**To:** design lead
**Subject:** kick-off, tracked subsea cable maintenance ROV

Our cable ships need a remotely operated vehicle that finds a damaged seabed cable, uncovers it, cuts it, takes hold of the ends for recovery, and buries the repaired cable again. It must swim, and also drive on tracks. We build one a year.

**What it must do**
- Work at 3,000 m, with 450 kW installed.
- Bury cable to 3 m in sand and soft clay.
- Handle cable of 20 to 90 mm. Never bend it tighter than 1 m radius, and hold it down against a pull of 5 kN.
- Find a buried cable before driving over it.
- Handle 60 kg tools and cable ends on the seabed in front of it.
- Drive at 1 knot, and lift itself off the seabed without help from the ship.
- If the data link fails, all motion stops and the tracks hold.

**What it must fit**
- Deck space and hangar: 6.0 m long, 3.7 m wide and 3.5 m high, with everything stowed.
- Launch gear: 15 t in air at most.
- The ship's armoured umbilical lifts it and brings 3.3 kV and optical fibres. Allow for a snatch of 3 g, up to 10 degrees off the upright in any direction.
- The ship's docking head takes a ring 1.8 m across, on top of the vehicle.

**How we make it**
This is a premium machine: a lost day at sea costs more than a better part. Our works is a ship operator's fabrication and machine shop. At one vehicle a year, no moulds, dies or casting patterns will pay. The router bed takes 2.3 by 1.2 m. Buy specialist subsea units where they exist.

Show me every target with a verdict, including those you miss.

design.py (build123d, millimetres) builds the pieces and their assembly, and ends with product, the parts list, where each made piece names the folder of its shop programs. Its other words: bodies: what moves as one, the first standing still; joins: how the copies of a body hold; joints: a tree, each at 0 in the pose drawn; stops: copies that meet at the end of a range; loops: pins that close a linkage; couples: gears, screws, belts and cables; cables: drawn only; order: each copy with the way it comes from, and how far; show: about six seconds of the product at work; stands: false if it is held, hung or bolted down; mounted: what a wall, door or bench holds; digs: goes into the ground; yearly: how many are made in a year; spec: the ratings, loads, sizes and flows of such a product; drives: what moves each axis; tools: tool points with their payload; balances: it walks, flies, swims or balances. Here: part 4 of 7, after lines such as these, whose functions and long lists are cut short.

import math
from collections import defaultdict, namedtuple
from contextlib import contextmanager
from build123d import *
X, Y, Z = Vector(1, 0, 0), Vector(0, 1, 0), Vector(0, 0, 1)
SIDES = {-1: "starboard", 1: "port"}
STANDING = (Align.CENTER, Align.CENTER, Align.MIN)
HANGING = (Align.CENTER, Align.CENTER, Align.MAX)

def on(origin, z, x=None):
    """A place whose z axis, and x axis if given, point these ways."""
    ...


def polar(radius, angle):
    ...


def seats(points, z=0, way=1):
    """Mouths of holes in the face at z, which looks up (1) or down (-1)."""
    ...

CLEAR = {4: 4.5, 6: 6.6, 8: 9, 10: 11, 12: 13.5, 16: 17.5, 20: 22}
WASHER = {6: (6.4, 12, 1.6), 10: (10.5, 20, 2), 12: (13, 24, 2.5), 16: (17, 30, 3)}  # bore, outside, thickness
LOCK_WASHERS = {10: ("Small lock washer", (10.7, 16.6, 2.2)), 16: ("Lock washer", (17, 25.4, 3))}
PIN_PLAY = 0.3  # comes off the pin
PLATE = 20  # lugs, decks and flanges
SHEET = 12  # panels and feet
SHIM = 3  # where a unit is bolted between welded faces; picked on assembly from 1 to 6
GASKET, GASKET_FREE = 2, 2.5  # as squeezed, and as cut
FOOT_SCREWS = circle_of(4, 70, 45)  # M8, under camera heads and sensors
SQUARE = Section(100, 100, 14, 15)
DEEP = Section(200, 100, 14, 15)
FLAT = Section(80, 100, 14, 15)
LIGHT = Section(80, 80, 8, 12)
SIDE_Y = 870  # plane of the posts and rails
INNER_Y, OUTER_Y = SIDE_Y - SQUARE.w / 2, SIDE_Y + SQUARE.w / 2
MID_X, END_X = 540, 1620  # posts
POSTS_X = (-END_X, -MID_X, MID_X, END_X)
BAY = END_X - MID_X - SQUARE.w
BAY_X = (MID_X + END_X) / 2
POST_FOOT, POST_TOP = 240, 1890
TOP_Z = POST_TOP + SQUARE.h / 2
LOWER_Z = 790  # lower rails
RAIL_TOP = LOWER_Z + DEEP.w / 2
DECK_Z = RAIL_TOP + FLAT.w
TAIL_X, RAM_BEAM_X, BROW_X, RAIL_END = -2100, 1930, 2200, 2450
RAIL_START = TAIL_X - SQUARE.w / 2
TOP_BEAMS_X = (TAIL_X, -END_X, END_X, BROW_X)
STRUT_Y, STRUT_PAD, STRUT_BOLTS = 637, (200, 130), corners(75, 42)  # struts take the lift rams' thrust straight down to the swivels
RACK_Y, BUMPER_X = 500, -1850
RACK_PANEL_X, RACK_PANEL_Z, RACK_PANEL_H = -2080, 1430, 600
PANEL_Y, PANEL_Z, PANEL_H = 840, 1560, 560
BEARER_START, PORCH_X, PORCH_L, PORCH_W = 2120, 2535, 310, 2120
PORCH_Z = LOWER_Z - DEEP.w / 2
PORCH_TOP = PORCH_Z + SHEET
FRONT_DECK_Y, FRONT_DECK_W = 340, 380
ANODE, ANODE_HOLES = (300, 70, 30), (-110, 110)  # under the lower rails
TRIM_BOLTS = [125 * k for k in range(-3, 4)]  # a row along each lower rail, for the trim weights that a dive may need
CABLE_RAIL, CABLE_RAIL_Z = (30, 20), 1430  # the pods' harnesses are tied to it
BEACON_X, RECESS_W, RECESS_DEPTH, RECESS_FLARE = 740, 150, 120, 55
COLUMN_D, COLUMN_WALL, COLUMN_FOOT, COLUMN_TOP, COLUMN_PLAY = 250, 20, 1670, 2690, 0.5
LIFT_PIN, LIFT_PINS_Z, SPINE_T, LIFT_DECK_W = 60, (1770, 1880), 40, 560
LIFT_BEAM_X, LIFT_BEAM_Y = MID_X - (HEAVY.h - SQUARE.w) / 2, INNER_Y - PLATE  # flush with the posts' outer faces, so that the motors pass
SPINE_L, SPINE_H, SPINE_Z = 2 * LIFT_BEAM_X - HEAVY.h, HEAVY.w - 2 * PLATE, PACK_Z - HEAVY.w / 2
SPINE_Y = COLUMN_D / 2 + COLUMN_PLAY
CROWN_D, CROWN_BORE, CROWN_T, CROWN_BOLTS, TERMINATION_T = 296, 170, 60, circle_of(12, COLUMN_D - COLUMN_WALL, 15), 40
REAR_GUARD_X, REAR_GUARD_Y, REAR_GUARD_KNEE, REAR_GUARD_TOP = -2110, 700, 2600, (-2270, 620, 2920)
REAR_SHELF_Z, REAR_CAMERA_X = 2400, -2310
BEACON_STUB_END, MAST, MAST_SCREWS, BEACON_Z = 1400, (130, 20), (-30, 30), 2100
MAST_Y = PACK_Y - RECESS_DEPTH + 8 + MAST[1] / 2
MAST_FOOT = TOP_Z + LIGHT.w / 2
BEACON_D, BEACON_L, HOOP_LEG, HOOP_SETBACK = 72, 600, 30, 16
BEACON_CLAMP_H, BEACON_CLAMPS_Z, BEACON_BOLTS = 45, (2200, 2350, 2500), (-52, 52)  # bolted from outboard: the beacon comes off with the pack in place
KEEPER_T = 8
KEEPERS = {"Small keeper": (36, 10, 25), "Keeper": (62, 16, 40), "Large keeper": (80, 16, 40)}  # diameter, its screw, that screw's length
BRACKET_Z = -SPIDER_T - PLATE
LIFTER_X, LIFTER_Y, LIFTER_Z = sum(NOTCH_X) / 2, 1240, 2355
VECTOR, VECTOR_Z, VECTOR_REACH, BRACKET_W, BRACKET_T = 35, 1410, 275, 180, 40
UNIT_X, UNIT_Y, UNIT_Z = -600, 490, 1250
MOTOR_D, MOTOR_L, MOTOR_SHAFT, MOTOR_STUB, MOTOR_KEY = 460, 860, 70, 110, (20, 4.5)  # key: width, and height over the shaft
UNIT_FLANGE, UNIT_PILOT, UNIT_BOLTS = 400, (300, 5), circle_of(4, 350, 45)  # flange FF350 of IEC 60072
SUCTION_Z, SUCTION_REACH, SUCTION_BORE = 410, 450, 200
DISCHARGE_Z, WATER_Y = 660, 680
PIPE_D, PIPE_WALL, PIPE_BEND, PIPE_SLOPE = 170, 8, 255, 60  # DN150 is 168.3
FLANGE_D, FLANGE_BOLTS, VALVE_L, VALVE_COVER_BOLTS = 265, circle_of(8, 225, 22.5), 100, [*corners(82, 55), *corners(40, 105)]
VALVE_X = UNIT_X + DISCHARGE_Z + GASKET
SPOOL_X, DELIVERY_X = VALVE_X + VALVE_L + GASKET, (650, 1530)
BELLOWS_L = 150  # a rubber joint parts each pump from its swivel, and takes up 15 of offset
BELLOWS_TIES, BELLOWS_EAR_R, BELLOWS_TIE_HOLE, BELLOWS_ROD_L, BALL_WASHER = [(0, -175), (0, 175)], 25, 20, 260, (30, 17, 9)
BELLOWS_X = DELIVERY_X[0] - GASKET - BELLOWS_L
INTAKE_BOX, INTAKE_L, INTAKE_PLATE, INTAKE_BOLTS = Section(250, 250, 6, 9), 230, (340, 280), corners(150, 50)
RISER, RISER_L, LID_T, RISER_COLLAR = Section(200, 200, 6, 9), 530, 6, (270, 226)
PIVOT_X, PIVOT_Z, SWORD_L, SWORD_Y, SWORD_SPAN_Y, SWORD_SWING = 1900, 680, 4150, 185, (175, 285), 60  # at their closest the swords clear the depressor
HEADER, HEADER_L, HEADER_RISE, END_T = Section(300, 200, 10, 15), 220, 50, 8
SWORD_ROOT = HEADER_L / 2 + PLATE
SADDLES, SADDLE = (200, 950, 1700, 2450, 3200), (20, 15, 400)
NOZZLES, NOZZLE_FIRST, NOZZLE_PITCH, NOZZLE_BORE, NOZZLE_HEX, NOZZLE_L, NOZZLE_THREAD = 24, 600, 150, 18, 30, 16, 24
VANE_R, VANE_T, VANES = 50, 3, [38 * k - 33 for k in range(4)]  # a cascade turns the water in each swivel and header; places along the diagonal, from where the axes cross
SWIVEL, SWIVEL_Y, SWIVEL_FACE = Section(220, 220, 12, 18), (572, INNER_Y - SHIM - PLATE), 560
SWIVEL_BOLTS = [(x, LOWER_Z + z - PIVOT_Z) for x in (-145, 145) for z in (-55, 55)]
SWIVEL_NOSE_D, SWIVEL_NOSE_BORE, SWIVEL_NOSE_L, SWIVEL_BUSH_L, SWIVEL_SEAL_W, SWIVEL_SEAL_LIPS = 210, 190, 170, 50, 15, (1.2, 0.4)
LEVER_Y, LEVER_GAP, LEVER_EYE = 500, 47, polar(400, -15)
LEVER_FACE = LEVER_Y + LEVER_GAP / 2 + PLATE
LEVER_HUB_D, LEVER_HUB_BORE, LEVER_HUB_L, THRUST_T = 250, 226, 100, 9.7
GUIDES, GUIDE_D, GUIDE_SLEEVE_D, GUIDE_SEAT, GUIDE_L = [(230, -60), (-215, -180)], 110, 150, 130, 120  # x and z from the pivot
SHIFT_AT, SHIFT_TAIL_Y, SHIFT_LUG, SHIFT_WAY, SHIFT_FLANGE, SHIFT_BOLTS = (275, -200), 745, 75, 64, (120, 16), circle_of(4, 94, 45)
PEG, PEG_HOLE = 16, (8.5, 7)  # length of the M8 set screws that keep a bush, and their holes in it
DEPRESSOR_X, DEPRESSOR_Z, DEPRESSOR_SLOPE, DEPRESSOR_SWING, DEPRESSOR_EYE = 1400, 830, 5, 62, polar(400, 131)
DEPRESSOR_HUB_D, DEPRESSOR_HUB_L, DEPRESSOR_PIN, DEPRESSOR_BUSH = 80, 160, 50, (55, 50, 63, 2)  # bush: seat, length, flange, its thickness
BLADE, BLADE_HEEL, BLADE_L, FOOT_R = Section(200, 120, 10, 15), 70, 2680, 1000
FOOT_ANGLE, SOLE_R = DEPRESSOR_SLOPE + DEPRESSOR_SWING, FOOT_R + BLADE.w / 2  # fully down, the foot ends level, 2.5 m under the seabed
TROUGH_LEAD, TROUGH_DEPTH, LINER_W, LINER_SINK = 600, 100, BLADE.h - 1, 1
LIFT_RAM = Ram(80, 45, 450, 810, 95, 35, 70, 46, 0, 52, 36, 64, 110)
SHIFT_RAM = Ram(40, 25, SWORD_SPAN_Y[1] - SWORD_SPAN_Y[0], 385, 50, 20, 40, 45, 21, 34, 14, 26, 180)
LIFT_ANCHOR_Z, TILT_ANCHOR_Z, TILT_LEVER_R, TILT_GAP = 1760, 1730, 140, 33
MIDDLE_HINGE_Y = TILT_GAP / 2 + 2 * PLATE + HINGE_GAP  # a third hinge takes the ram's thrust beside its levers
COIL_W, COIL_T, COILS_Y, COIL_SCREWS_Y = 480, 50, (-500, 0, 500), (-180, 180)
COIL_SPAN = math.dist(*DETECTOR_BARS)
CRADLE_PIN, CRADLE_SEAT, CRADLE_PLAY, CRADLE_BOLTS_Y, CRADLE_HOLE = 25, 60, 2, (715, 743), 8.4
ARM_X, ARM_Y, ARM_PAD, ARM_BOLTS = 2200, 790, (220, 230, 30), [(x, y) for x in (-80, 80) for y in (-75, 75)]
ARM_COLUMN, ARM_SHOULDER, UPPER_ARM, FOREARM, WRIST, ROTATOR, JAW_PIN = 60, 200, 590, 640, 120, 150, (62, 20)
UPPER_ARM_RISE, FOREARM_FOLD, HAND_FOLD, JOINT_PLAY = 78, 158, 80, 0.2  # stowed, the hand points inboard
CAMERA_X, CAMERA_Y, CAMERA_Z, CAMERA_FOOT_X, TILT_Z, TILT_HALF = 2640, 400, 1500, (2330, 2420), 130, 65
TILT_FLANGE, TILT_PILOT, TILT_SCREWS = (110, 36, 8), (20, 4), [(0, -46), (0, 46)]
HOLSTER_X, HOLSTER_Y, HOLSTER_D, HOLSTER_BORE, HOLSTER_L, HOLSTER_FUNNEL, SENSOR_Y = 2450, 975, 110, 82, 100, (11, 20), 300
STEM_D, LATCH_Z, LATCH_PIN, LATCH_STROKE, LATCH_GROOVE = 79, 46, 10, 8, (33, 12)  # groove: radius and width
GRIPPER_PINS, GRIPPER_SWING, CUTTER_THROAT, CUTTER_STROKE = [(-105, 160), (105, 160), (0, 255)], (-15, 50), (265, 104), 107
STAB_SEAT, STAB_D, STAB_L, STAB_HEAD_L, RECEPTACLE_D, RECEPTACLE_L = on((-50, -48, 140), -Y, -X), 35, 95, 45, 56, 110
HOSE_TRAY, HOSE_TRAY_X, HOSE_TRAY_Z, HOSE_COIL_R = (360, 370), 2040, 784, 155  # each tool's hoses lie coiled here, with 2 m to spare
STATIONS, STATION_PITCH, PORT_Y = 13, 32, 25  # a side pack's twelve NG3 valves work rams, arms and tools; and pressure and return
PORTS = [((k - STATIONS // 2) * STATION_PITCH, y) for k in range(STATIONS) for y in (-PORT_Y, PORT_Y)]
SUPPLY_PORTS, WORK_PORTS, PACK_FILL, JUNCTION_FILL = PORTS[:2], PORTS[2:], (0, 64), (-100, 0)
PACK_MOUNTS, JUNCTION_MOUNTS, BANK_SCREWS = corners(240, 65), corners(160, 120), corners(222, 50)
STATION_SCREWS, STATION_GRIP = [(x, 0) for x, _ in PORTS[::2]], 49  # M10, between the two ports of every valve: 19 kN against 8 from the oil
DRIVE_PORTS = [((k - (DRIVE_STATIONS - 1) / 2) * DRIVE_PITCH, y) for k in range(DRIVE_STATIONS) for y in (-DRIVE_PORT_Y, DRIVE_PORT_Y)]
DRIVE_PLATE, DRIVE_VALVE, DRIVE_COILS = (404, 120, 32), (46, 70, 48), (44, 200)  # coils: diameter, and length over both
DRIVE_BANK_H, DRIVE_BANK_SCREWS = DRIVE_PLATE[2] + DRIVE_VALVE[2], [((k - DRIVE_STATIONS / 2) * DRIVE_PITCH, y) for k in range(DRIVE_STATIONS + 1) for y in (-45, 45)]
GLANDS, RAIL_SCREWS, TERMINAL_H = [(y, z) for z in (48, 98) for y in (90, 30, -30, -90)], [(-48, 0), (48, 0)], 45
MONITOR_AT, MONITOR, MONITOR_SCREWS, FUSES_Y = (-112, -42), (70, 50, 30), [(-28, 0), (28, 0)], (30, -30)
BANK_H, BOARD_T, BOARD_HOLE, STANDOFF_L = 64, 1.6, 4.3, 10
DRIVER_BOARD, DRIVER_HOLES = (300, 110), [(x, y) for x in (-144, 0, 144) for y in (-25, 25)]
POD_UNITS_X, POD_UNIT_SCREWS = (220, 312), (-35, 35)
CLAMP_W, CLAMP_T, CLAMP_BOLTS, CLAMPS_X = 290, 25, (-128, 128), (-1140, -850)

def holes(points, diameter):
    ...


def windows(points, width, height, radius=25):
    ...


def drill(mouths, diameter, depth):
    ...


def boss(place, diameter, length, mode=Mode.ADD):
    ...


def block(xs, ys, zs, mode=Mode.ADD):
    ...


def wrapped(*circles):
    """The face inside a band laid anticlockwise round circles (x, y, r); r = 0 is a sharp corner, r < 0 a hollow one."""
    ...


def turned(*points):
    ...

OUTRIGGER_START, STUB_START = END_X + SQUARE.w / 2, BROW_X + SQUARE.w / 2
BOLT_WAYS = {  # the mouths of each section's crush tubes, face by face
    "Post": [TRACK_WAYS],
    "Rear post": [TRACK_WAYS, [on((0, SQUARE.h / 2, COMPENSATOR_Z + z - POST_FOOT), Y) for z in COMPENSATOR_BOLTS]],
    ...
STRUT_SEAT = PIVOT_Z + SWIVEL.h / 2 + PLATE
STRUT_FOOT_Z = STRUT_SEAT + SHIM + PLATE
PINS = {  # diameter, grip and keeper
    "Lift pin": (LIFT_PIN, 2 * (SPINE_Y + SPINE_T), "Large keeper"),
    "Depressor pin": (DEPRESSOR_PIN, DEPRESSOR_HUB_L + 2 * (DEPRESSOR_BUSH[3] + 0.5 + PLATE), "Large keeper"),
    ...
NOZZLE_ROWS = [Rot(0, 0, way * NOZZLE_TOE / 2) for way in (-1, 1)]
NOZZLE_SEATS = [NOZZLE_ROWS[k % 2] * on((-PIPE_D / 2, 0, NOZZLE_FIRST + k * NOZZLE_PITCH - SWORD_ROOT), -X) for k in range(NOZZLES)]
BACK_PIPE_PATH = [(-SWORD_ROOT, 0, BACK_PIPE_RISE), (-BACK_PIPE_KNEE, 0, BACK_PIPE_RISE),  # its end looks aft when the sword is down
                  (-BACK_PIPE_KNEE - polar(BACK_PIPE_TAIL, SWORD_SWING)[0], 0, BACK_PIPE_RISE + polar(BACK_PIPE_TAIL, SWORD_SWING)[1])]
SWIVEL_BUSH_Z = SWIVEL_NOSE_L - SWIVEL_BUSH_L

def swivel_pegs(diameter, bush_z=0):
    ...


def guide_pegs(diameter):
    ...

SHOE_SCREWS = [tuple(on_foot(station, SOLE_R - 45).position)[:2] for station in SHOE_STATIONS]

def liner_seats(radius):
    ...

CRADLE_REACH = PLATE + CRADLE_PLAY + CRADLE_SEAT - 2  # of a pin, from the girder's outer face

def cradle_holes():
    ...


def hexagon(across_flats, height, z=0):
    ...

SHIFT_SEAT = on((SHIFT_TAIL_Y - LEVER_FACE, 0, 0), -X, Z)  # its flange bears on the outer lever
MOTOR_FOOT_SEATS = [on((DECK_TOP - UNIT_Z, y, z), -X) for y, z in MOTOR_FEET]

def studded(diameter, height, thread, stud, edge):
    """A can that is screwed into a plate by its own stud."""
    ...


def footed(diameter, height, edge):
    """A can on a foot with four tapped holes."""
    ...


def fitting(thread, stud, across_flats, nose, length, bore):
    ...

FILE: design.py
def make_valve_bank():
    """Twelve proportional valves over their check valves, and the inlet block, on one plate. A screw through each of them draws it down on its O-rings."""
    with BuildPart() as part:
        Box(464, 116, 10, align=STANDING)
        with Locations(*((x, 0, 10) for x, y in PORTS if y > 0)):
            Box(STATION_PITCH - 2, 64, BANK_H - 14, align=STANDING)
            with Locations(Location((0, 0, 33), (90, 0, 0))):
                Cylinder(13, 120)
        for x in {x for x, _ in DRIVER_HOLES}:
            block((x - 8, x + 8), (-31, 31), (20, BANK_H))
        drill(seats(BANK_SCREWS, 10), CLEAR[8], 10)
        drill(seats(STATION_SCREWS, BANK_H), 18, BANK_H - STATION_GRIP)
        drill(seats(STATION_SCREWS, STATION_GRIP), CLEAR[10], STATION_GRIP)
        drill(seats(SUPPLY_PORTS, 0, -1), 16.5, 8)
        drill(seats(WORK_PORTS, 0, -1), 10.5, 8)
        drill(seats(DRIVER_HOLES, BANK_H), 4, 8)
    return part.part


def make_drive_bank():
    """Five proportional valves and the inlet block on one plate, which fourteen screws draw down on its O-rings."""
    (diameter, length), plate = DRIVE_COILS, DRIVE_PLATE[2]
    with BuildPart() as part:
        Box(*DRIVE_PLATE, align=STANDING)
        with Locations(*((x, 0, plate) for x, _ in DRIVE_PORTS[::2])):
            Box(*DRIVE_VALVE, align=STANDING)
        for x, _ in DRIVE_PORTS[2::2]:
            boss(on((x, -length / 2, plate + DRIVE_VALVE[2] / 2), Y), diameter, length)
        block((-6, 6), (-31, 31), (plate, DRIVE_BANK_H))
        drill(seats(DRIVE_BANK_SCREWS, plate), CLEAR[10], plate)
        drill(seats(DRIVE_PORTS[:2], 0, -1), 23, 20)
        drill(seats(DRIVE_PORTS[2:], 0, -1), 13, 20)
        drill(seats(DRIVER_HOLES, DRIVE_BANK_H), 4, 8)
    return part.part


def make_terminal_rail():
    with BuildPart() as part:
        Box(110, 244, 6, align=STANDING)
        with GridLocations(0, 20, 1, 12):
            Box(80, 18, TERMINAL_H, align=STANDING)
        drill(seats(RAIL_SCREWS, 6), CLEAR[6], 6)
    return part.part


def make_fuse_rail():
    """The 230 V terminals, and a two-pole fuse holder for each pod."""
    with BuildPart() as part:
        Box(110, 244, 6, align=STANDING)
        with Locations(*((0, way * y) for way in (-1, 1) for y in (70, 90, 110))):
            Box(80, 18, TERMINAL_H, align=STANDING)
        with Locations(*((0, y) for y in FUSES_Y)):
            Box(80, 36, TERMINAL_H, align=STANDING)
            with GridLocations(0, 18, 1, 2):
                Box(44, 16, TERMINAL_H + 14, align=STANDING)
        drill(seats(RAIL_SCREWS, 6), CLEAR[6], 6)
    return part.part


def make_insulation_monitor():
    with BuildPart() as part:
        Box(*MONITOR[:2], 6, align=STANDING)
        Box(MONITOR[0] - 28, *MONITOR[1:], align=STANDING)
        drill(seats(MONITOR_SCREWS, 6), CLEAR[6], 6)
    return part.part


POD_UNIT_SEATS = seats([(0, y) for y in POD_UNIT_SCREWS], 0, -1)


def pod_unit(height):
    with BuildPart() as part:
        Box(84, 110, height, align=STANDING)
        chamfer(part.edges().group_by(Axis.Z)[-1], 3)
        drill(POD_UNIT_SEATS, 4, 8)
    return part.part


def make_pod_supply():
    return pod_unit(70)


def make_multiplexer():
    return pod_unit(55)


def make_termination():
    with BuildPart() as part:
        turned((0, 0), (CROWN_D / 2 - 3, 0), (CROWN_D / 2 - 3, TERMINATION_T, 2), (85, TERMINATION_T, -8), (85, 170), (65, 190), (65, 230), (85, 230), (85, 260), (35, 330), (0, 330))
        drill(seats(CROWN_BOLTS, TERMINATION_T), CLEAR[20], TERMINATION_T)
    return part.part


def make_beacon():
    """The clamps grip its waist, between the shoulders of its two end caps."""
    waist, cap, neck = BEACON_D / 2, BEACON_D / 2 + 3, BEACON_D / 2 - 8
    low, high = (z - BEACON_Z + way * (CLAMP_T / 2 + 0.2) for z, way in ((BEACON_CLAMPS_Z[0], -1), (BEACON_CLAMPS_Z[-1], 1)))
    with BuildPart() as part:
        turned((0, 0), (cap, 0, 5), (cap, low), (waist, low), (waist, high), (cap, high), (cap, BEACON_L - 110), (neck, BEACON_L - 100), (neck, BEACON_L, -22), (0, BEACON_L))
    return part.part


COIL_SEATS = seats([(way * COIL_SPAN / 2, y) for way in (-1, 1) for y in COIL_SCREWS_Y], 0, -1)


def make_search_coil():
    with BuildPart() as part:
        with BuildSketch():
            RectangleRounded(COIL_SPAN + 50, COIL_W, 40)
            windows([(0, y) for y in (-105, 105)], COIL_SPAN - 130, 120, 30)
        extrude(amount=COIL_T)
        drill(COIL_SEATS, 10, 25)
    return part.part


def make_cradle_actuator():
    """Its foot lies on the girder's outer face."""
    with BuildPart() as part:
        add(footed(100, 150, 8))
        stem(on((0, 0, 0), Z), 30, 56, 90, Mode.SUBTRACT)
    return part.part


def make_cradle_shaft():
    r = (CRADLE_PIN - PIN_PLAY) / 2
    with BuildPart() as part:
        turned((0, -CRADLE_REACH), (r, -CRADLE_REACH, 1), (r, 10), (0, 10))
        stem(on((0, 0, 1), Z), 30, 56, 88, Mode.ADD)
        cradle_holes()
    return part.part


def make_floodlamp():
    """It hangs from z = 0 and shines toward +x."""
    with BuildPart() as part:
        Cylinder(25, 60, align=HANGING)
        boss(on((-45, 0, -85), X), 70, 60)
        boss(on((15, 0, -85), X), 120, 45)
        drill([on((60, 0, -85), X)], 104, 4)
        drill([Location()], 20, 30)
    return part.part


# Camera heads and arms: each part is drawn about the axis that it turns on


def stem(place, neck, head, depth, mode):
    """The shaft and thrust collar of a rotary actuator, going in from place; or the room for them."""
    play = 0.1 * (mode == Mode.SUBTRACT)
    boss(place, neck + play, depth, mode)
    boss(place * Pos(0, 0, depth / 2 - play), head + play, depth / 2 + 2 * play, mode)


def make_pan_base():
    with BuildPart() as part:
        add(footed(100, 70, 4))
        stem(on((0, 0, 70), -Z), 40, 70, 50, Mode.SUBTRACT)
    return part.part


def make_pan_head():
    with BuildPart() as part:
        turned((0, 70 + JOINT_PLAY), (46, 70 + JOINT_PLAY), (46, TILT_Z + 45, -15), (0, TILT_Z + 45))
        boss(on((0, -50, TILT_Z), Y), 64, 100)
        boss(Location((0, 0, 69)), 40, 5)
        stem(on((0, 0, 70), -Z), 40, 70, 50, Mode.ADD)
        boss(on((0, -50, TILT_Z), Y), 30.1, 100, Mode.SUBTRACT)
    return part.part


TILT_SEATS = [on((0, way * TILT_HALF, 0), Y * way, X) for way in (-1, 1)]
TILT_PAD_T = TILT_HALF - 50 - JOINT_PLAY
TILT_SCREW_SEATS = [seat * mouth for seat in TILT_SEATS for mouth in seats(TILT_SCREWS)]


def make_tilt_shaft():
    with BuildPart() as part:
        boss(on((0, -TILT_HALF, 0), Y), 30, 2 * TILT_HALF)
        with BuildSketch(*(Plane(seat) for seat in TILT_SEATS)):
            SlotOverall(*TILT_FLANGE[:2], rotation=90)
        extrude(amount=-TILT_PAD_T)
        drill(TILT_SEATS, TILT_PILOT[0], TILT_PILOT[1] + 1)
        drill(TILT_SCREW_SEATS, 6, TILT_PAD_T)
    return part.part


def flanged_stalk(height):
    with BuildPart() as part:
        with BuildSketch():
            SlotOverall(*TILT_FLANGE[:2], rotation=90)
            holes(TILT_SCREWS, CLEAR[6])
        extrude(amount=TILT_FLANGE[2])
        add(studded(TILT_FLANGE[1] - 2, height, TILT_PILOT[0] - 0.05, TILT_PILOT[1], 1))
    return part.part


def make_camera():
    """Its flange bears at z = 0, and it looks toward +x."""
    with BuildPart() as part:
        add(flanged_stalk(20))
        boss(on((-80, 0, 45), X), 70, 150)
        boss(on((70, 0, 45), X), 80, 25)
        drill([on((95, 0, 45), X)], 58, 5)
    return part.part


def make_spot_lamp():
    with BuildPart() as part:
        add(flanged_stalk(26))
        boss(on((-45, 0, 48), X), 64, 70)
        boss(on((25, 0, 48), X), 92, 40)
        drill([on((65, 0, 48), X)], 78, 4)
    return part.part


def cheeks(face, inner, outer, plane=Plane.XZ):
    for way in (-1, 1):
        extrude(plane.offset(way * inner) * face, amount=outer - inner, dir=plane.z_dir * way)


def knuckle(diameter, width, shaft, span, axis=Y, at=(0, 0, 0)):
    boss(on(Vector(at) - axis * width / 2, axis), diameter, width)
    boss(on(Vector(at) - axis * span / 2, axis), shaft, span)


def knuckle_bore(shaft, at, axis=Y):
    boss(on(Vector(at) - axis * 100, axis), shaft + 0.1, 200, Mode.SUBTRACT)


def make_arm_base():
    with BuildPart() as part:
        with BuildSketch():
            RectangleRounded(200, 190, 20)
            holes(ARM_BOLTS, CLEAR[12])
        extrude(amount=PLATE)
        Cylinder(70, ARM_COLUMN, align=STANDING)
        stem(on((0, 0, ARM_COLUMN), -Z), 60, 100, 50, Mode.SUBTRACT)
    return part.part


def make_arm_turret():
    with BuildPart() as part:
        turned((0, ARM_COLUMN - 1), (30, ARM_COLUMN - 1), (30, ARM_COLUMN + JOINT_PLAY), (70, ARM_COLUMN + JOINT_PLAY), (70, ARM_COLUMN + 25, 5), (0, ARM_COLUMN + 25))
        stem(on((0, 0, ARM_COLUMN), -Z), 60, 100, 50, Mode.ADD)
        block((-42, 42), (-39, 39), (ARM_COLUMN + 20, ARM_SHOULDER))
        knuckle(120, 80, 50, 130, at=(0, 0, ARM_SHOULDER))
    return part.part


def make_upper_arm():
    with BuildPart() as part:
        cheeks(wrapped((0, 0, 62), (UPPER_ARM, 0, 54)), 40 + JOINT_PLAY, 62)
        block((110, 260), (-45, 45), (-48, 48))
        knuckle_bore(50, (0, 0, 0))
        knuckle_bore(44, (UPPER_ARM, 0, 0))
    return part.part


def make_forearm():
    with BuildPart() as part:
        with BuildSketch(Plane.YZ):
            RectangleRounded(78, 88, 14)
        extrude(amount=FOREARM - 100)
        knuckle(104, 80, 44, 130)
        cheeks(wrapped((FOREARM - 120, 0, 28), (FOREARM, 0, 44)), 25 + JOINT_PLAY, 40)
        knuckle_bore(30, (FOREARM, 0, 0))
    return part.part


def make_wrist_link():
    with BuildPart() as part:
        knuckle(80, 50, 30, 84)
        block((0, 60), (-24, 24), (-28, 28))
        block((48, 66), (-30, 30), (-39, 39))
        cheeks(wrapped((48, 34, 0), (48, -34, 0), (WRIST, 0, 38)), 25 + JOINT_PLAY, 40, Plane.XY)
        knuckle_bore(30, (WRIST, 0, 0), Z)
    return part.part


def make_rotator():
    with BuildPart() as part:
        knuckle(72, 50, 30, 84, Z)
        block((0, 50), (-26, 26), (-24, 24))
        boss(on((45, 0, 0), X), 90, ROTATOR - 45)
        stem(on((ROTATOR, 0, 0), -X), 40, 66, 70, Mode.SUBTRACT)
    return part.part


def make_palm():
    with BuildPart() as part:
        stem(on((0, 0, 0), -X), 40, 66, 70, Mode.ADD)
        boss(on((-1, 0, 0), X), 40, 5)
        boss(on((JOINT_PLAY, 0, 0), X), 90, 30)
        cheeks(wrapped((25, -30, 0), (JAW_PIN[0], -22, 16), (*JAW_PIN, 18), (25, 30, 0)), 12 + JOINT_PLAY, 24)
        cheeks(wrapped((28, -40, 0), (125, -42, 12), (184, -7, 6), (125, -16, -12), (28, -8, 0)), -13, 0)
        knuckle_bore(14, (JAW_PIN[0], 0, JAW_PIN[1]))
    return part.part


def make_finger():
    """Drawn as the palm is."""
    with BuildPart() as part:
        cheeks(wrapped((*JAW_PIN, 15), (125, 16, -12), (184, 7, 6), (125, 42, 12)), -12, 0)
        boss(on((JAW_PIN[0], -26, JAW_PIN[1]), Y), 14, 52)
    return part.part


def tool_stem(length):
    """The tool's ram, which stands in the holster; the latch's pin lies in its groove."""
    r, (floor, width) = STEM_D / 2, LATCH_GROOVE
    low, high = LATCH_Z - width / 2, LATCH_Z + width / 2
    turned((0, 0), (r, 0, 8), (r, low), (floor, low), (floor, high), (r, high), (r, length), (0, length))


KNIFE_X, KNIFE_FOOT, KNIFE_EDGE, KNIFE_T = (-58, 52), 150, 210, 12


def make_cable_cutter():
    """The hook takes cable of 100, and its far side is the anvil."""
    throat, opening = CUTTER_THROAT
    with BuildPart() as part:
        tool_stem(KNIFE_FOOT)
        with BuildSketch(Plane.XZ):
            with Locations((0, 245)):
                RectangleRounded(190, 220, 45)
            with Locations((45, throat)):
                SlotOverall(200, opening, mode=Mode.SUBTRACT)
        extrude(amount=28, both=True)
        boss(on((-40, -70, 170), Y), 22, 140)  # the handle that an arm takes
        block((KNIFE_X[0] - 0.1, KNIFE_X[1] + 0.1), (-KNIFE_T / 2 - 0.1, KNIFE_T / 2 + 0.1), (KNIFE_FOOT, KNIFE_EDGE + CUTTER_STROKE), Mode.SUBTRACT)
        boss(Location((0, 0, 10)), 56, CUTTER_STROKE + 20, Mode.SUBTRACT)
        boss(Location((0, 0, 10)), KNIFE_T + 0.1, KNIFE_FOOT, Mode.SUBTRACT)
    return part.part


def make_cutter_blade():
    half = KNIFE_T / 2
    with BuildPart() as part:
        with BuildSketch(Plane.YZ.offset(KNIFE_X[0])):
            Polygon((-half, KNIFE_FOOT), (half, KNIFE_FOOT), (half, KNIFE_EDGE - 14), (0.2, KNIFE_EDGE), (-0.2, KNIFE_EDGE), (-half, KNIFE_EDGE - 14), align=None)
        extrude(amount=KNIFE_X[1] - KNIFE_X[0])
        boss(Location((0, 0, 10)), 55.9, 20)
        boss(Location((0, 0, 10)), KNIFE_T - 0.1, KNIFE_FOOT)
    return part.part


def make_cable_gripper():
    """Two cheeks with a vee make the fixed jaw; the recovery line is shackled to the eye at their end."""
    eye, hinge, _ = GRIPPER_PINS
    with BuildPart() as part:
        tool_stem(130)
        with BuildSketch(Plane.XZ):
            add(wrapped((*eye, 40), (*hinge, 40)))
            Polygon((-53, 202), (-10, 172), (33, 202), align=None, mode=Mode.SUBTRACT)
        extrude(amount=40, both=True)
        block((-150, 150), (-14, 14), (136, 210), Mode.SUBTRACT)
        for side in SIDES:
            for x, z in (eye, hinge):
                boss(on((x, side * 40, z), Y * side), 36, 15)
            boss(on((40, side * 40, 145), Y * side), 22, 45)  # the handles that an arm takes
        for x, z in (eye, hinge):
            knuckle_bore(22, (x, 0, z))
        boss(STAB_SEAT * Pos(0, 0, -30), RECEPTACLE_D + 4, 30)
        drill([STAB_SEAT], 24, 20)
    return part.part


def make_gripper_jaw():
    """Drawn as the gripper is. It closes between the cheeks on cable of 17, and opens wider than 100."""
    _, hinge, crown = GRIPPER_PINS
    with BuildPart() as part:
        cheeks(wrapped((*hinge, 20), (*crown, 22), (-78, 205, 10), (-8, 198, -26)), -13.8, 0)
        boss(on((hinge[0], -55, hinge[1]), Y), 22, 110)
        boss(on((crown[0], -55, crown[1]), Y), 36, 110)
    return part.part


def make_stab_receptacle():
    bore, outer, floor = STAB_D / 2, RECEPTACLE_D / 2, RECEPTACLE_L - STAB_L - 1
    with BuildPart() as part:
        turned((0, -16), (12, -16), (12, 0), (outer, 0, 1), (outer, RECEPTACLE_L, 1), (bore, RECEPTACLE_L, 6), (bore, floor), (0, floor))
        add(hexagon(RECEPTACLE_D + 4, 12))
    return part.part


def make_hot_stab():
    """Drawn as the receptacle is; an arm takes it by the handle, which points away from the cable."""
    probe, head, tip, end = STAB_D / 2 - 0.03, RECEPTACLE_D / 2, RECEPTACLE_L - STAB_L, RECEPTACLE_L + STAB_HEAD_L
    with BuildPart() as part:
        turned((0, tip), (probe, tip, 6), (probe, RECEPTACLE_L), (head, RECEPTACLE_L, 1), (head, end, 2), (0, end))
        boss(on((0, 0, end - STAB_HEAD_L / 2), X), 19, 130)
    return part.part


LATCH_STUD = (HOLSTER_D - HOLSTER_BORE) / 2


def make_latch_body():
    with BuildPart() as part:
        add(fitting(16, LATCH_STUD, 32, 30, 45, 0))
        boss(Location((0, 0, -LATCH_STUD)), LATCH_PIN + 0.1, 30, Mode.SUBTRACT)
        boss(Location((0, 0, 10)), 20.1, 10 + LATCH_STROKE, Mode.SUBTRACT)
    return part.part


def make_latch_pin():
    """Its spring holds it in the tool's groove until oil draws it back."""
    tip = LATCH_GROOVE[0] + 1 - HOLSTER_D / 2
    with BuildPart() as part:
        turned((0, tip), (LATCH_PIN / 2, tip, 1), (LATCH_PIN / 2, 10), (10, 10), (10, 20), (0, 20))
    return part.part


# Fitting: each copy gets its place, its body and its step in the order of assembly.
# A step's moves lead from the piece's place outward. Every screw in a tapped hole is set with thread lock; lock nuts have nylon inserts.

places, bodies, steps, fasteners = defaultdict(list), defaultdict(list, frame=[]), [[]], {}
joins, joints, drives, loops, couples, stops, tools = [], [], [], [], [], [], []
ENDS = {-1: "rear", 1: "front"}
STANDARDS = {"Bolt": "ISO4017", "Cap screw": "ISO4762", "Sunk screw": "ISO10642", "Set screw": "ISO4026", "Nut": "ISO4032", "Lock nut": "ISO7040", "Washer": "ISO7089"}
FLIP = Rot(180, 0, 0)


def xyz(vector):
    return [round(c, 5) for c in vector]


def spot(at, x=0, y=0, z=0):
    return (at * Pos(x, y, z)).position


def way(at, x=0, y=0, z=0):
    return spot(at, x, y, z) - at.position


def upright(x, y, z, thickness=PLATE, angle=0):
    """The place of a plate that is drawn in x and z and has its middle at y."""
    return on((x, y + thickness / 2, z), -Y, X) * Rot(0, 0, angle)


def fit(piece, at, body="frame"):
    places[piece].append(at)
    bodies[body].append(f"{piece}-{len(places[piece])}")
    return bodies[body][-1]


def put(copies, *moves):
    step = {"put": copies}
    if len(moves) == 1:
        step |= {"from": xyz(moves[0].normalized()), "travel": round(moves[0].length)}
    elif moves:
        step["path"] = [xyz(move) for move in moves]
    steps[-1].append(step)
    return copies


def mount(piece, at, *moves, body="frame", **joined):
    """One copy in a step of its own; weld, press, glue, clamp or rests name what it is joined to."""
    copy = put([fit(piece, at, body)], *moves)[0]
    joins.extend([copy, other, how] for how, others in joined.items() for other in others)
    return copy


def mount_bolted(piece, at, *moves, **joined):
    """A hollow section, and the crush tubes that are welded into it."""
    member = mount(piece, at, *moves, **joined)
    for face in BOLT_WAYS[piece]:
        tubes = put([fit("Crush tube", at * mouth * Pos(0, 0, -SQUARE.w)) for mouth in face], way(at * face[0], z=SQUARE.w + 5))
        joins.extend([tube, member, "weld"] for tube in tubes)
    return member


def mount_gasket(piece, at, *moves):
    mount(piece, at * Pos(0, 0, (GASKET - GASKET_FREE) / 2), *moves)


@contextmanager
def aside(name, *moves):
    steps.append([])
    yield
    group = {"group": name, "steps": steps.pop()}
    steps[-1].append(group)
    put([f"@{name}"], *moves)


def screws(kind, thread, length, heads, *then, body="frame", travel=0, singly=False):
    """Screws that all go in the same way, in one step or singly; heads are the places on which they bear."""
    name = f"{kind} M{thread}x{length}" if length else f"{kind} M{thread}"
    fasteners[name] = {"bought": name.replace(kind, STANDARDS[kind]), "material": "stainless steel 316", "finish": "stainless steel"}
    for batch in [[head] for head in heads] if singly else [heads]:
        put([fit(name, head, body) for head in batch], way(heads[0], z=travel or length + 2), *then)


def bolts(thread, length, heads, *then, **more):
    screws("Bolt", thread, length, heads, *then, **more)


def cap_screws(thread, length, heads, *then, **more):
    screws("Cap screw", thread, length, heads, *then, **more)


def nuts(thread, faces, *then, travel=35):
    screws("Lock nut", thread, 0, faces, *then, travel=travel, singly=True)


def washers(thread, faces, body="frame"):
    """Under heads that would bear on something soft; gives the places of the heads."""
    screws("Washer", thread, 0, faces, body=body, travel=10)
    return [face * Pos(0, 0, WASHER[thread][2]) for face in faces]


def pattern(at, points, z=0, side=1):
    return [at * seat for seat in seats(points, z, side)]


def joint(kind, name, carrier, at, axis, span=None, **more):
    """The body that it moves has the joint's name."""
    joints.append({"name": name, "type": kind, "on": carrier, "moves": name, "at": xyz(at), "axis": xyz(axis), **({"range": list(span)} if span else {}), **more})


def drive(name, by, rated, peak, speed, brake=False):
    drives.append({"joint": name, "by": list(by), "rated": rated, "peak": peak, "speed": speed, "brake": brake})


def keep(name, at, *then, body="frame"):
    """A keeper, its lock washer and its screw on the end of a pin or shaft."""
    _, thread, length = KEEPERS[name]
    washer, (_, _, thickness) = LOCK_WASHERS[thread]
    mount(name, at, way(at, z=12), *then, body=body)
    mount(washer, at * Pos(0, 0, KEEPER_T), way(at, z=12), *then, body=body)
    bolts(thread, length, [at * Pos(0, 0, KEEPER_T + thickness)], *then, body=body)


def pegs(mouths, body="frame"):
    for mouth in mouths:
        screws("Set screw", 8, PEG, [mouth * Pos(0, 0, -0.5)], body=body)


def foot_bolts(at, thickness):
    bolts(8, 25 if thickness == SHEET else 35, pattern(at, FOOT_SCREWS, -thickness, -1))


def pin(name, centre, head_way, *then, body="frame", through=0):
    """through: how far pin and keeper come through access holes, each from its own side."""
    _, grip, held_by = PINS[name]
    mount(name, on(centre + head_way * grip / 2, head_way), head_way * (grip + 5 + through), *then, body=body)
    keep(held_by, on(centre - head_way * grip / 2, -head_way), *([-head_way * through] if through else then), body=body)


def ram_places(ram, anchor, eye, axis):
    along = (eye - anchor).normalized()
    at = on(anchor, along.cross(axis), along)
    return at, at * Pos((eye - anchor).length - ram.closed, 0, 0)


def swinging_ram(name, kind, ram, anchor, eye, works, *moves):
    """A ram that hangs in lugs of the frame and works a lever of the body named."""
    barrel_at, rod_at = ram_places(ram, anchor, eye, -Y)
    pair = put([fit(f"{kind} barrel", barrel_at, f"{name} barrel"), fit(f"{kind} rod", rod_at, f"{name} rod")], *moves)
    joint("hinge", f"{name} barrel", "frame", anchor, Y)
    joint("slide", f"{name} rod", f"{name} barrel", eye, (eye - anchor).normalized())
    loops.append({"between": [f"{name} rod", works], "at": xyz(eye), "axis": xyz(Y)})
    return pair


def fit_side_frame(side):
    y, posts = side * SIDE_Y, []
    with aside(f"{SIDES[side]} side frame", *([Y * 300] if side > 0 else [])):
        rail = mount_bolted("Top rail", on((RAIL_START, y, TOP_Z), X, Z))
        for x in POSTS_X:
            posts.append(mount_bolted("Post" if x > 0 else "Rear post", on((x, y, POST_FOOT), Z, Y * side), -Z * 100, weld=[rail]))
        for x, aft, ahead in zip((-BAY_X, 0, BAY_X), posts, posts[1:]):
            mount("Lower rail", on((x + side * BAY / 2, y, LOWER_Z), X * -side, Z), Y * side * 150, weld=[aft, ahead])
        mount("Cable rail", on((-BAY_X - BAY / 2, y, CABLE_RAIL_Z), X, Z), Y * side * 150, weld=posts[:2])
        outrigger = mount_bolted("Outrigger", on((OUTRIGGER_START, y, LOWER_Z), X, Z), X * 100, weld=posts[-1:])
        bearer = mount("Porch bearer", on((BEARER_START, y, PORCH_Z - LIGHT.w / 2), X, Z), -Z * 100, weld=[outrigger])
        mount("Arm pad", Pos(ARM_X, side * ARM_Y, RAIL_TOP), Z * 100, weld=[outrigger])
        mount("Hose tray", on((HOSE_TRAY_X, side * OUTER_Y, HOSE_TRAY_Z), Z, X * side), Y * side * 100, weld=[outrigger])
        mount("Side panel", upright(0, side * (PANEL_Y + SHEET / 2), 0, SHEET), Y * side * 150, weld=posts[2:])
        stub = mount("Beacon stub", on((BEACON_X, side * OUTER_Y, TOP_Z), Y * side, Z), Y * side * 100, weld=[rail])
        mount("Beacon mast", on((BEACON_X, side * MAST_Y, MAST_FOOT), Z, X * side), Z * 100, weld=[stub])
        for end, post in zip(ENDS, posts[::3]):
            knee = mount("Thruster knee", on((end * LIFTER_X - side * PLATE / 2, 0, 0), X * side, Y * side), Y * side * 100, weld=[rail])
            mount("Thruster shelf", lifter_place(end, side) * Pos(0, 0, BRACKET_Z - PLATE), Z * 100, weld=[knee])
            at = vector_place(end, side)
            mount("Thruster bracket", on(spot(at, z=BRACKET_Z - BRACKET_T / 2), way(at, x=-1), way(at, z=end)), Y * side * 100, weld=[post])
    return rail, posts, bearer


def lifter_place(end, side):
    return on((end * LIFTER_X, side * LIFTER_Y, LIFTER_Z), Z, Y * side)


def vector_place(end, side):
    cos, sin = polar(1, VECTOR)
    thrust, out = Vector(-cos, end * side * sin, 0), Vector(end * sin, side * cos, 0)
    return on(Vector(end * END_X, side * OUTER_Y, VECTOR_Z) + out * VECTOR_REACH + thrust * (BRACKET_T / 2 - BRACKET_Z), thrust, out)


def fit_lift_frame():
    """Gives the end plates, by which it is welded into the frame."""
    ends = {}
    with aside("lift frame", Z * 350):
        decks = [mount("Lift deck", Pos(0, 0, SPINE_Z - SPINE_H / 2 - PLATE))]
        spines = [mount("Spine plate", upright(0, side * (SPINE_Y + SPINE_T / 2), SPINE_Z, SPINE_T), Z * 50, weld=decks) for side in SIDES]
        decks.append(mount("Lift deck", Pos(0, 0, SPINE_Z + SPINE_H / 2), Z * 50, weld=spines))
        for end in ENDS:
            beam = mount("Lift beam", on((end * LIFT_BEAM_X, -LIFT_BEAM_Y, SPINE_Z), Y, Z), X * end * 50, weld=[*decks, *spines])
            for side in SIDES:
                ends[end * MID_X, side] = mount("Lift beam end", on((end * LIFT_BEAM_X, side * LIFT_BEAM_Y, SPINE_Z), Y * side, Z), Y * side * 50, weld=[beam])
    return ends


def fit_frame():
    starboard = fit_side_frame(-1)
    deck = {x: mount("Deck beam", on((x, -INNER_Y, DECK_Z - FLAT.w / 2), Y, Z), Y * 100) for x in POSTS_X}
    mount("Motor deck", Pos(-BAY_X, 0, DECK_Z), Z * 50, Y * 300, weld=[deck[-END_X], deck[-MID_X]])
    rails, posts, bearers = zip(starboard, fit_side_frame(1))
    pairs = dict(zip(POSTS_X, zip(*posts)))
    joins.extend([deck[x], post, "weld"] for x in POSTS_X for post in pairs[x])
    for side in SIDES:
        mount("Front deck", Pos(BAY_X, side * FRONT_DECK_Y, DECK_Z), Z * 1100, weld=[deck[MID_X], deck[END_X]])
    for (x, side), end in fit_lift_frame().items():
        joins.extend([end, member, "weld"] for member in (pairs[x][side > 0], rails[side > 0]))
    top = {x: mount_bolted("Top beam", on((x, -INNER_Y, TOP_Z), Y, Z), Z * 150, weld=rails) for x in TOP_BEAMS_X}
    ram_beam = mount("Ram beam", on((RAM_BEAM_X, -INNER_Y, TOP_Z), Y, Z), Z * 150, weld=rails)
    mount_bolted("Hinge stub", on((STUB_START, MIDDLE_HINGE_Y + SHIM + SQUARE.h / 2, TOP_Z), X, Z), X * 100, weld=[top[BROW_X]])
    feet, uprights = [], []
    for side in SIDES:
        feet.append(mount("Rack foot", on((RAIL_START, side * RACK_Y, DECK_Z - FLAT.w / 2), X, Z), -X * 550, weld=[deck[-END_X]]))
        uprights.append(mount("Rack post", on((TAIL_X, side * RACK_Y, DECK_Z), Z, X), -X * 150, weld=[feet[-1], top[TAIL_X]]))
        for y in (LEVER_Y - (LEVER_GAP + PLATE) / 2, LEVER_Y + (LEVER_GAP + PLATE) / 2):
            mount("Lift ram lug", upright(RAM_BEAM_X, side * y, LIFT_ANCHOR_Z), -Z * 200, weld=[ram_beam])
        mount("Lift ram lug", upright(END_X, side * (LEVER_GAP + PLATE) / 2, LIFT_ANCHOR_Z), -Z * 200, weld=[top[END_X]])
        strut = mount("Ram strut", on((RAM_BEAM_X, side * STRUT_Y, STRUT_FOOT_Z), Z, X * side), -Z * 100, weld=[ram_beam])
        mount("Strut foot", Pos(RAM_BEAM_X, side * STRUT_Y, STRUT_SEAT + SHIM), -Z * 100, weld=[strut])
        mount("Tilt ram lug", upright(0, side * (TILT_GAP + PLATE) / 2, 0), -Z * 200, weld=[ram_beam, top[BROW_X]])
        bracket = mount("Camera bracket", upright(0, side * CAMERA_Y, 0), X * 400, weld=[top[BROW_X]])
        mount("Camera shelf", Pos(CAMERA_X, side * CAMERA_Y, CAMERA_Z - SHEET), X * 400, weld=[bracket])
    for side in SIDES:
        y = side * (DEPRESSOR_HUB_L / 2 + DEPRESSOR_BUSH[3] + 0.5 + PLATE / 2)
        mount("Depressor bracket", upright(DEPRESSOR_X, y, DEPRESSOR_Z), -X * 300, weld=[deck[END_X], top[END_X]])
    mount("Bumper", on((BUMPER_X, FLAT.h / 2 - RACK_Y, RAIL_TOP + DEEP.w / 2), Y, Z), -Z * 900, weld=feet)
    mount("Rack panel", on((RACK_PANEL_X, 0, RACK_PANEL_Z), -X, Y), -X * 150, weld=uprights)
    porch = mount("Porch", Pos(PORCH_X, 0, PORCH_Z), X * 400, weld=bearers)
    with aside("rear guard", Z * 100):
        guard = mount("Rear guard", Location())
        mount("Rear shelf", Pos(REAR_GUARD_X, 0, REAR_SHELF_Z), -Z * 450, weld=[guard])
    joins.append([guard, top[TAIL_X], "weld"])
    with aside("lift column", Z * 350):
        column = mount("Lift column", on((0, 0, COLUMN_FOOT), Z, Y))
        mount("Column flange", Pos(0, 0, COLUMN_TOP), Z * 50, weld=[column])
    for z in LIFT_PINS_Z:
        pin("Lift pin", Z * z, -Y, Z * 300, through=130)
    for side in SIDES:
        for x in (-BAY_X, 0, BAY_X):
            bolts(12, 35, [on((x + dx, side * OUTER_Y, LOWER_Z), Y * side) for dx in TRIM_BOLTS])
            at = on((x, side * SIDE_Y, LOWER_Z - DEEP.w / 2), -Z, X)
            mount("Anode", at, -Z * 100)
            bolts(10, 45, pattern(at, [(x, 0) for x in ANODE_HOLES], ANODE[2]))
        mount("Holster", holster_place(side), Z * 100, weld=[porch])
    return porch


def holster_place(side):
    return Pos(HOLSTER_X, side * HOLSTER_Y, PORCH_TOP)


def fit_power_units():
    shafts = {0: "oil pump", -1: "starboard jet pump", 1: "port jet pump"}
    for side, name in shafts.items():
        at = on((UNIT_X, side * UNIT_Y, UNIT_Z), X, Z)
        motor = put([fit("Motor stator", at), fit("Motor rotor", at, name)], X * (5 - MOTOR_STUB), Z * 1100)
        bolts(20, 50, [at * seat * Pos(0, 0, PLATE) for seat in MOTOR_FOOT_SEATS])
        joint("hinge", name, "frame", at.position, X)
        drive(name, motor, 800, 1600, 10680)  # 150 kW at 1780 rpm
    for side, name in shafts.items():
        at = on((UNIT_X, side * UNIT_Y, UNIT_Z), X, Z)
        fixed = fit("Jet pump casing", on(at.position, X, Z * -side)) if side else fit("Oil pump case", at)
        put([fixed, fit("Jet pump impeller" if side else "Oil pump rotor", at, name)], X * (MOTOR_STUB + 5), Y * (side or -1) * 1400)
        bolts(16, 55, pattern(at, UNIT_BOLTS, 25), travel=170, singly=True)

def fit_depressor():
    name, hinge = "depressor", Vector(DEPRESSOR_X, 0, DEPRESSOR_Z)

    def beside(y, thickness):
        return upright(hinge.X, y, hinge.Z, thickness, DEPRESSOR_SLOPE)

    at = beside(0, 0)
    anchor, eye = Vector(END_X, 0, LIFT_ANCHOR_Z), spot(at, *DEPRESSOR_EYE)
    with aside(name, -Z * 1100):
        blade = mount("Depressor blade", at, body=name)
        hub = mount("Depressor hub", on(hinge - Y * DEPRESSOR_HUB_L / 2, Y), Y * 150, body=name, weld=[blade])
        for side in SIDES:
            mount("Depressor lever", beside(side * (LEVER_GAP + PLATE) / 2, PLATE), Z * 100, body=name, weld=[blade])
        mount("Depressor liner", at, -Z * 100, body=name)
        for head in liner_seats(SOLE_R + SHEET - LINER_SINK):
            screws("Sunk screw", 8, 25, [at * head], body=name)
        for side in SIDES:
            mount("Depressor bush", on(hinge + Y * side * DEPRESSOR_HUB_L / 2, Y * side), Y * side * 60, body=name, press=[hub])
            mount(f"{SIDES[side].capitalize()} shoe", beside(side * (BLADE.h + SHEET) / 2, SHEET), Y * side * 50, body=name)
            screws("Sunk screw", 10, 25, pattern(at, SHOE_SCREWS, -side * (BLADE.h / 2 + SHEET), -side), body=name)
    pin("Depressor pin", hinge, -Y)
    joint("hinge", name, "frame", hinge, -Y, (0, DEPRESSOR_SWING))
    ram = swinging_ram(f"{name} ram", "Lift ram", LIFT_RAM, anchor, eye, name, Vector(-200, 0, 150), Z * 1000)
    pin("Lift ram pin", anchor, -Y, through=100)
    pin("Lift ram pin", eye, -Y, body=name)
    drive(name, ram, 13000, 16000, 5, brake=True)  # relieved at 60 kN; it holds down a cable that pulls with 5 kN


PIVOT = Vector(PIVOT_X, 0, PIVOT_Z)


def from_pivot(point, y=0):
    return PIVOT + Vector(point[0], y, point[1])


def fit_vanes(piece, box, crossing, inflow, outflow, body="frame"):
    """They go in by the box's open end, and are welded to its top and bottom."""
    for offset in VANES[::-1]:
        mount(piece, on(crossing + inflow * (offset - VANE_R) - outflow * offset, outflow, inflow), outflow * 220, body=body, weld=[box])


def fit_sword(side):
    name, out = f"{SIDES[side]} sword", Y * side
    root = PIVOT + out * SWORD_Y
    middle, pipe_at = root + Z * HEADER_RISE, on(root - X * SWORD_ROOT, -X, Z) * NOZZLE_ROWS[side > 0]
    sleeves_at = [on(from_pivot(guide, side * (SWORD_Y - GUIDE_L / 2)), out, -Z) for guide in GUIDES]
    bosses_at = [pipe_at * seat * Pos(0, 0, NOZZLE_THREAD - PIPE_WALL) for seat in NOZZLE_SEATS]
    with aside(name, out * 500):
        header = mount("Sword header", on(middle + X * side * HEADER_L / 2, X * -side, Z), body=name)
        fit_vanes("Header vane", header, middle, -out, -X, name)
        front = mount("Header front", on(middle + X * HEADER_L / 2, X, Z), X * 50, body=name, weld=[header])
        back = mount("Header back", on(middle - X * HEADER_L / 2, -X, Z), -X * 50, body=name, weld=[header])
        mount("Trunnion", on(root + out * HEADER.h / 2, out), out * 50, body=name, weld=[header])
        pipe = mount("Sword pipe", pipe_at, -X * 50, body=name, weld=[back])
        arm = mount("Sword arm", upright(*root), -Z * 350, body=name, weld=[front, header, back, pipe])
        sleeves = [mount("Guide sleeve", at, -out * 150, body=name, weld=[arm]) for at in sleeves_at]
        mount("Shift lug", on(from_pivot(SHIFT_AT, side * (SWORD_Y + SHIFT_LUG)) - Z * side * PLATE / 2, Z * side, X), out * 50, body=name, weld=[arm])
        mount("Sword tip", on(root - X * (SWORD_L - END_T), -X), -X * 50, body=name, weld=[pipe])
        saddles = [mount("Pipe saddle", on(root - X * x + Z * (PIPE_D + SADDLE[1]) / 2, -X, Y), Z * 100, body=name, weld=[pipe]) for x in SADDLES]
        back_pipe = mount("Back pipe", Pos(root), Z * 100, body=name, weld=[back, *saddles])
        outlet = Vector(BACK_PIPE_PATH[-1]) - Vector(BACK_PIPE_PATH[-2])
        mount("Backwash nozzle", on(root + BACK_PIPE_PATH[-1], outlet), outlet.normalized() * 50, body=name, weld=[back_pipe])
        for row in (bosses_at[::2], bosses_at[1::2]):
            joins.extend([boss, pipe, "weld"] for boss in put([fit("Nozzle boss", at, name) for at in row], way(row[0], z=30)))
        for at, sleeve in zip(sleeves_at, sleeves):
            mount("Guide bush", at, -out * 150, body=name, press=[sleeve])
            pegs([at * mouth for mouth in guide_pegs(GUIDE_SLEEVE_D)], name)
        for row in (bosses_at[::2], bosses_at[1::2]):
            put([fit("Nozzle", at, name) for at in row], way(row[0], z=30))


def fit_lever(side):
    name, out, sword = "sword lift", Y * side, f"{SIDES[side]} sword"
    tail, eye = (from_pivot(SHIFT_AT, side * y) for y in (SHIFT_TAIL_Y, SWORD_Y + SHIFT_LUG))
    with aside(f"{SIDES[side]} lever", out * 450):
        hub = mount("Lever hub", on(PIVOT + out * (LEVER_Y - LEVER_HUB_L / 2), out), body=name)
        for piece, face in (("Inner lever", -1), ("Outer lever", 1)):
            mount(piece, upright(PIVOT_X, side * (LEVER_Y + face * (LEVER_GAP + PLATE) / 2), PIVOT_Z), out * face * 100, body=name, weld=[hub])
        mount("Lever bush", on(PIVOT + out * (LEVER_Y + LEVER_HUB_L / 2), out), out * 120, body=name, press=[hub])
        barrel_at, rod_at = ram_places(SHIFT_RAM, tail, eye, Z * side)
        ram = put([fit("Shift ram barrel", barrel_at, name), fit("Shift ram rod", rod_at, sword)], out * 350)
        bolts(10, 30, pattern(barrel_at * SHIFT_SEAT, SHIFT_BOLTS, SHIFT_FLANGE[1]), body=name)
    bolts(20, 50, [on(from_pivot(guide, side * LEVER_FACE), out) for guide in GUIDES], body=name)
    pin("Shift ram pin", eye, -Z, body=sword)
    span = [y - SWORD_Y for y in SWORD_SPAN_Y]
    joint("slide", sword, name, PIVOT + out * SWORD_Y, out, span)
    stops.extend({"joint": sword, "at": end, "between": ram[::-1]} for end in span)
    drive(sword, ram, 13000, 22000, 30, brake=True)  # set with the water off; the water then pushes the sword inboard with 12 kN


def fit_swivel(side):
    out = Y * side
    nose_at = on(PIVOT + out * SWIVEL_FACE, -out)
    bush_at = nose_at * Pos(0, 0, SWIVEL_BUSH_Z)
    with aside(f"{SIDES[side]} swivel", out * 420):
        box = mount("Swivel box", on(PIVOT + out * SWIVEL_Y[0], out, -X))
        fit_vanes("Swivel vane", box, PIVOT + out * WATER_Y, X, -out)
        mount("Swivel flange", upright(PIVOT_X, side * (SWIVEL_Y[1] + PLATE / 2), PIVOT_Z), out * 50, weld=[box])
        plate = mount("Swivel plate", on(PIVOT + out * SWIVEL_FACE, out, X), -out * 50, weld=[box])
        nose = mount("Swivel nose", nose_at, -out * 50, weld=[plate])
        inlet = mount("Swivel inlet", on(PIVOT + out * WATER_Y - X * SWIVEL.w / 2, -X), -X * 50, weld=[box])
        mount("Pipe flange", on((DELIVERY_X[1] + GASKET, side * WATER_Y, PIVOT_Z), X, Z), -X * 50, weld=[inlet])
        mount("Swivel pad", Pos(RAM_BEAM_X, side * STRUT_Y, STRUT_SEAT - PLATE), Z * 50, weld=[box])
        mount("Swivel seal", bush_at * FLIP, -out * 160, press=[nose])
        mount("Swivel bush", bush_at, -out * 160, press=[nose])
        pegs([bush_at * mouth for mouth in swivel_pegs(SWIVEL_NOSE_D)])
        mount("Swivel wiper", bush_at, -out * 20)


def fit_jet_tool():
    name, rams = "sword lift", []
    joint("hinge", name, "frame", PIVOT, -Y, (0, SWORD_SWING))
    eyes = {side: from_pivot(LEVER_EYE, side * LEVER_Y) for side in SIDES}
    for side in SIDES:
        anchor = Vector(RAM_BEAM_X, side * LEVER_Y, LIFT_ANCHOR_Z)
        rams.append(swinging_ram(f"{SIDES[side]} lift ram", "Lift ram", LIFT_RAM, anchor, eyes[side], name, -Z * 1300))
        pin("Lift ram pin", anchor, Y * -side)
    with aside("jet tool", -Z * 900):
        put([fit("Guide bar", on(from_pivot(guide), Y), name) for guide in GUIDES])
        for step in (fit_sword, fit_lever, fit_swivel):
            for side in SIDES:
                step(side)
    for side in SIDES:
        mount("Swivel shim", upright(PIVOT_X, side * (INNER_Y - SHIM / 2), PIVOT_Z, SHIM), -Z * 250)
        mount("Strut shim", Pos(RAM_BEAM_X, side * STRUT_Y, STRUT_SEAT), X * 220)
        bolts(16, 45, washers(16, pattern(Pos(RAM_BEAM_X, side * STRUT_Y, STRUT_FOOT_Z), STRUT_BOLTS)))
        bolts(20, 130, [on(PIVOT + Vector(x, side * OUTER_Y, z), Y * side) for x, z in SWIVEL_BOLTS])
        pin("Lift ram pin", eyes[side], Y * -side, body=name)
    drive(name, rams[0], 30000, 40000, 4, brake=True)  # two rams share this, each relieved at 60 kN; one of them is named


def fit_water(side):
    out, y = Y * side, side * WATER_Y

    def face(x, z=UNIT_Z):
        return on((x, y, z), X, out)

    mount_gasket("Flange gasket", face(VALVE_X - GASKET), out * 500)
    mount("Water valve", face(VALVE_X), out * 500)
    mount_gasket("Flange gasket", face(SPOOL_X - GASKET), Z * 300, out * 500)
    with aside(f"{SIDES[side]} spool", X * 500, -Z * 1200):
        pipe = mount("Spool", face(SPOOL_X + 5))
        mount("Pipe flange", face(SPOOL_X), -X * 50, weld=[pipe])
        mount("Bellows flange", face(BELLOWS_X - GASKET - PLATE), X * 50, weld=[pipe])
    bolts(16, 150, pattern(face(SPOOL_X), FLANGE_BOLTS, PLATE), singly=True)
    mount_gasket("Flange gasket", face(BELLOWS_X - GASKET), X * 500, -Z * 1200)
    mount("Bellows", face(BELLOWS_X), X * 500, -Z * 1200)
    bolts(16, 40, pattern(face(BELLOWS_X), FLANGE_BOLTS, -GASKET - PLATE, -1), travel=120, singly=True)
    upper, lower = face(DELIVERY_X[0] - GASKET), face(DELIVERY_X[1], PIVOT_Z)
    for at in (upper, lower):
        mount_gasket("Flange gasket", at, -Z * 1200)
    with aside(f"{SIDES[side]} delivery pipe", -Z * 1200):
        pipe = mount("Delivery pipe", Pos(0, y, 0))
        mount("Bellows flange", face(DELIVERY_X[0]), -X * 50, weld=[pipe])
        mount("Pipe flange", face(DELIVERY_X[1] - PLATE, PIVOT_Z), X * 50, weld=[pipe])
    for head, seat in zip(pattern(lower, FLANGE_BOLTS, GASKET + PLATE), pattern(lower, FLANGE_BOLTS, -PLATE, -1)):
        clear = Z * math.copysign(70, head.position.Z - PIVOT_Z)
        bolts(16, 65, [head], clear, -X * 200)
        nuts(16, [seat], clear, travel=25)
    for head in pattern(upper, FLANGE_BOLTS, GASKET + PLATE):
        bolts(16, 40, [head], Z * math.copysign(70, head.position.Z - UNIT_Z))
    middle, ear = face(BELLOWS_X + BELLOWS_L / 2), BELLOWS_L / 2 + GASKET + PLATE
    put([fit("Bellows rod", seat) for seat in pattern(middle, BELLOWS_TIES, BELLOWS_ROD_L / 2)], -X * BELLOWS_ROD_L)
    for end in ENDS:
        for seat in pattern(middle, BELLOWS_TIES, end * ear, end):
            mount("Spherical washer", seat, X * end * 45)
            nuts(16, [seat * Pos(0, 0, BALL_WASHER[2])])
    at = on((UNIT_X + SUCTION_Z, side * (UNIT_Y + SUCTION_REACH), UNIT_Z), out, X)
    riser_at = Pos(spot(at, z=SHEET + INTAKE_L / 2) + Z * INTAKE_BOX.w / 2)
    with aside(f"{SIDES[side]} intake", out * 400):
        box = mount("Intake box", on(spot(at, z=SHEET), out, Z))
        mount("Intake flange", at, -out * 50, weld=[box])
        mount("Intake lid", at * Pos(0, 0, SHEET + INTAKE_L), out * 50, weld=[box])
        riser = mount("Intake riser", riser_at, Z * 50, weld=[box])
        mount("Riser collar", riser_at, Z * (RISER_L + 20), weld=[box, riser])
        mount("Intake screen", riser_at * Pos(0, 0, RISER_L), Z * 50, weld=[riser])
    bolts(12, 35, pattern(at, INTAKE_BOLTS, SHEET))
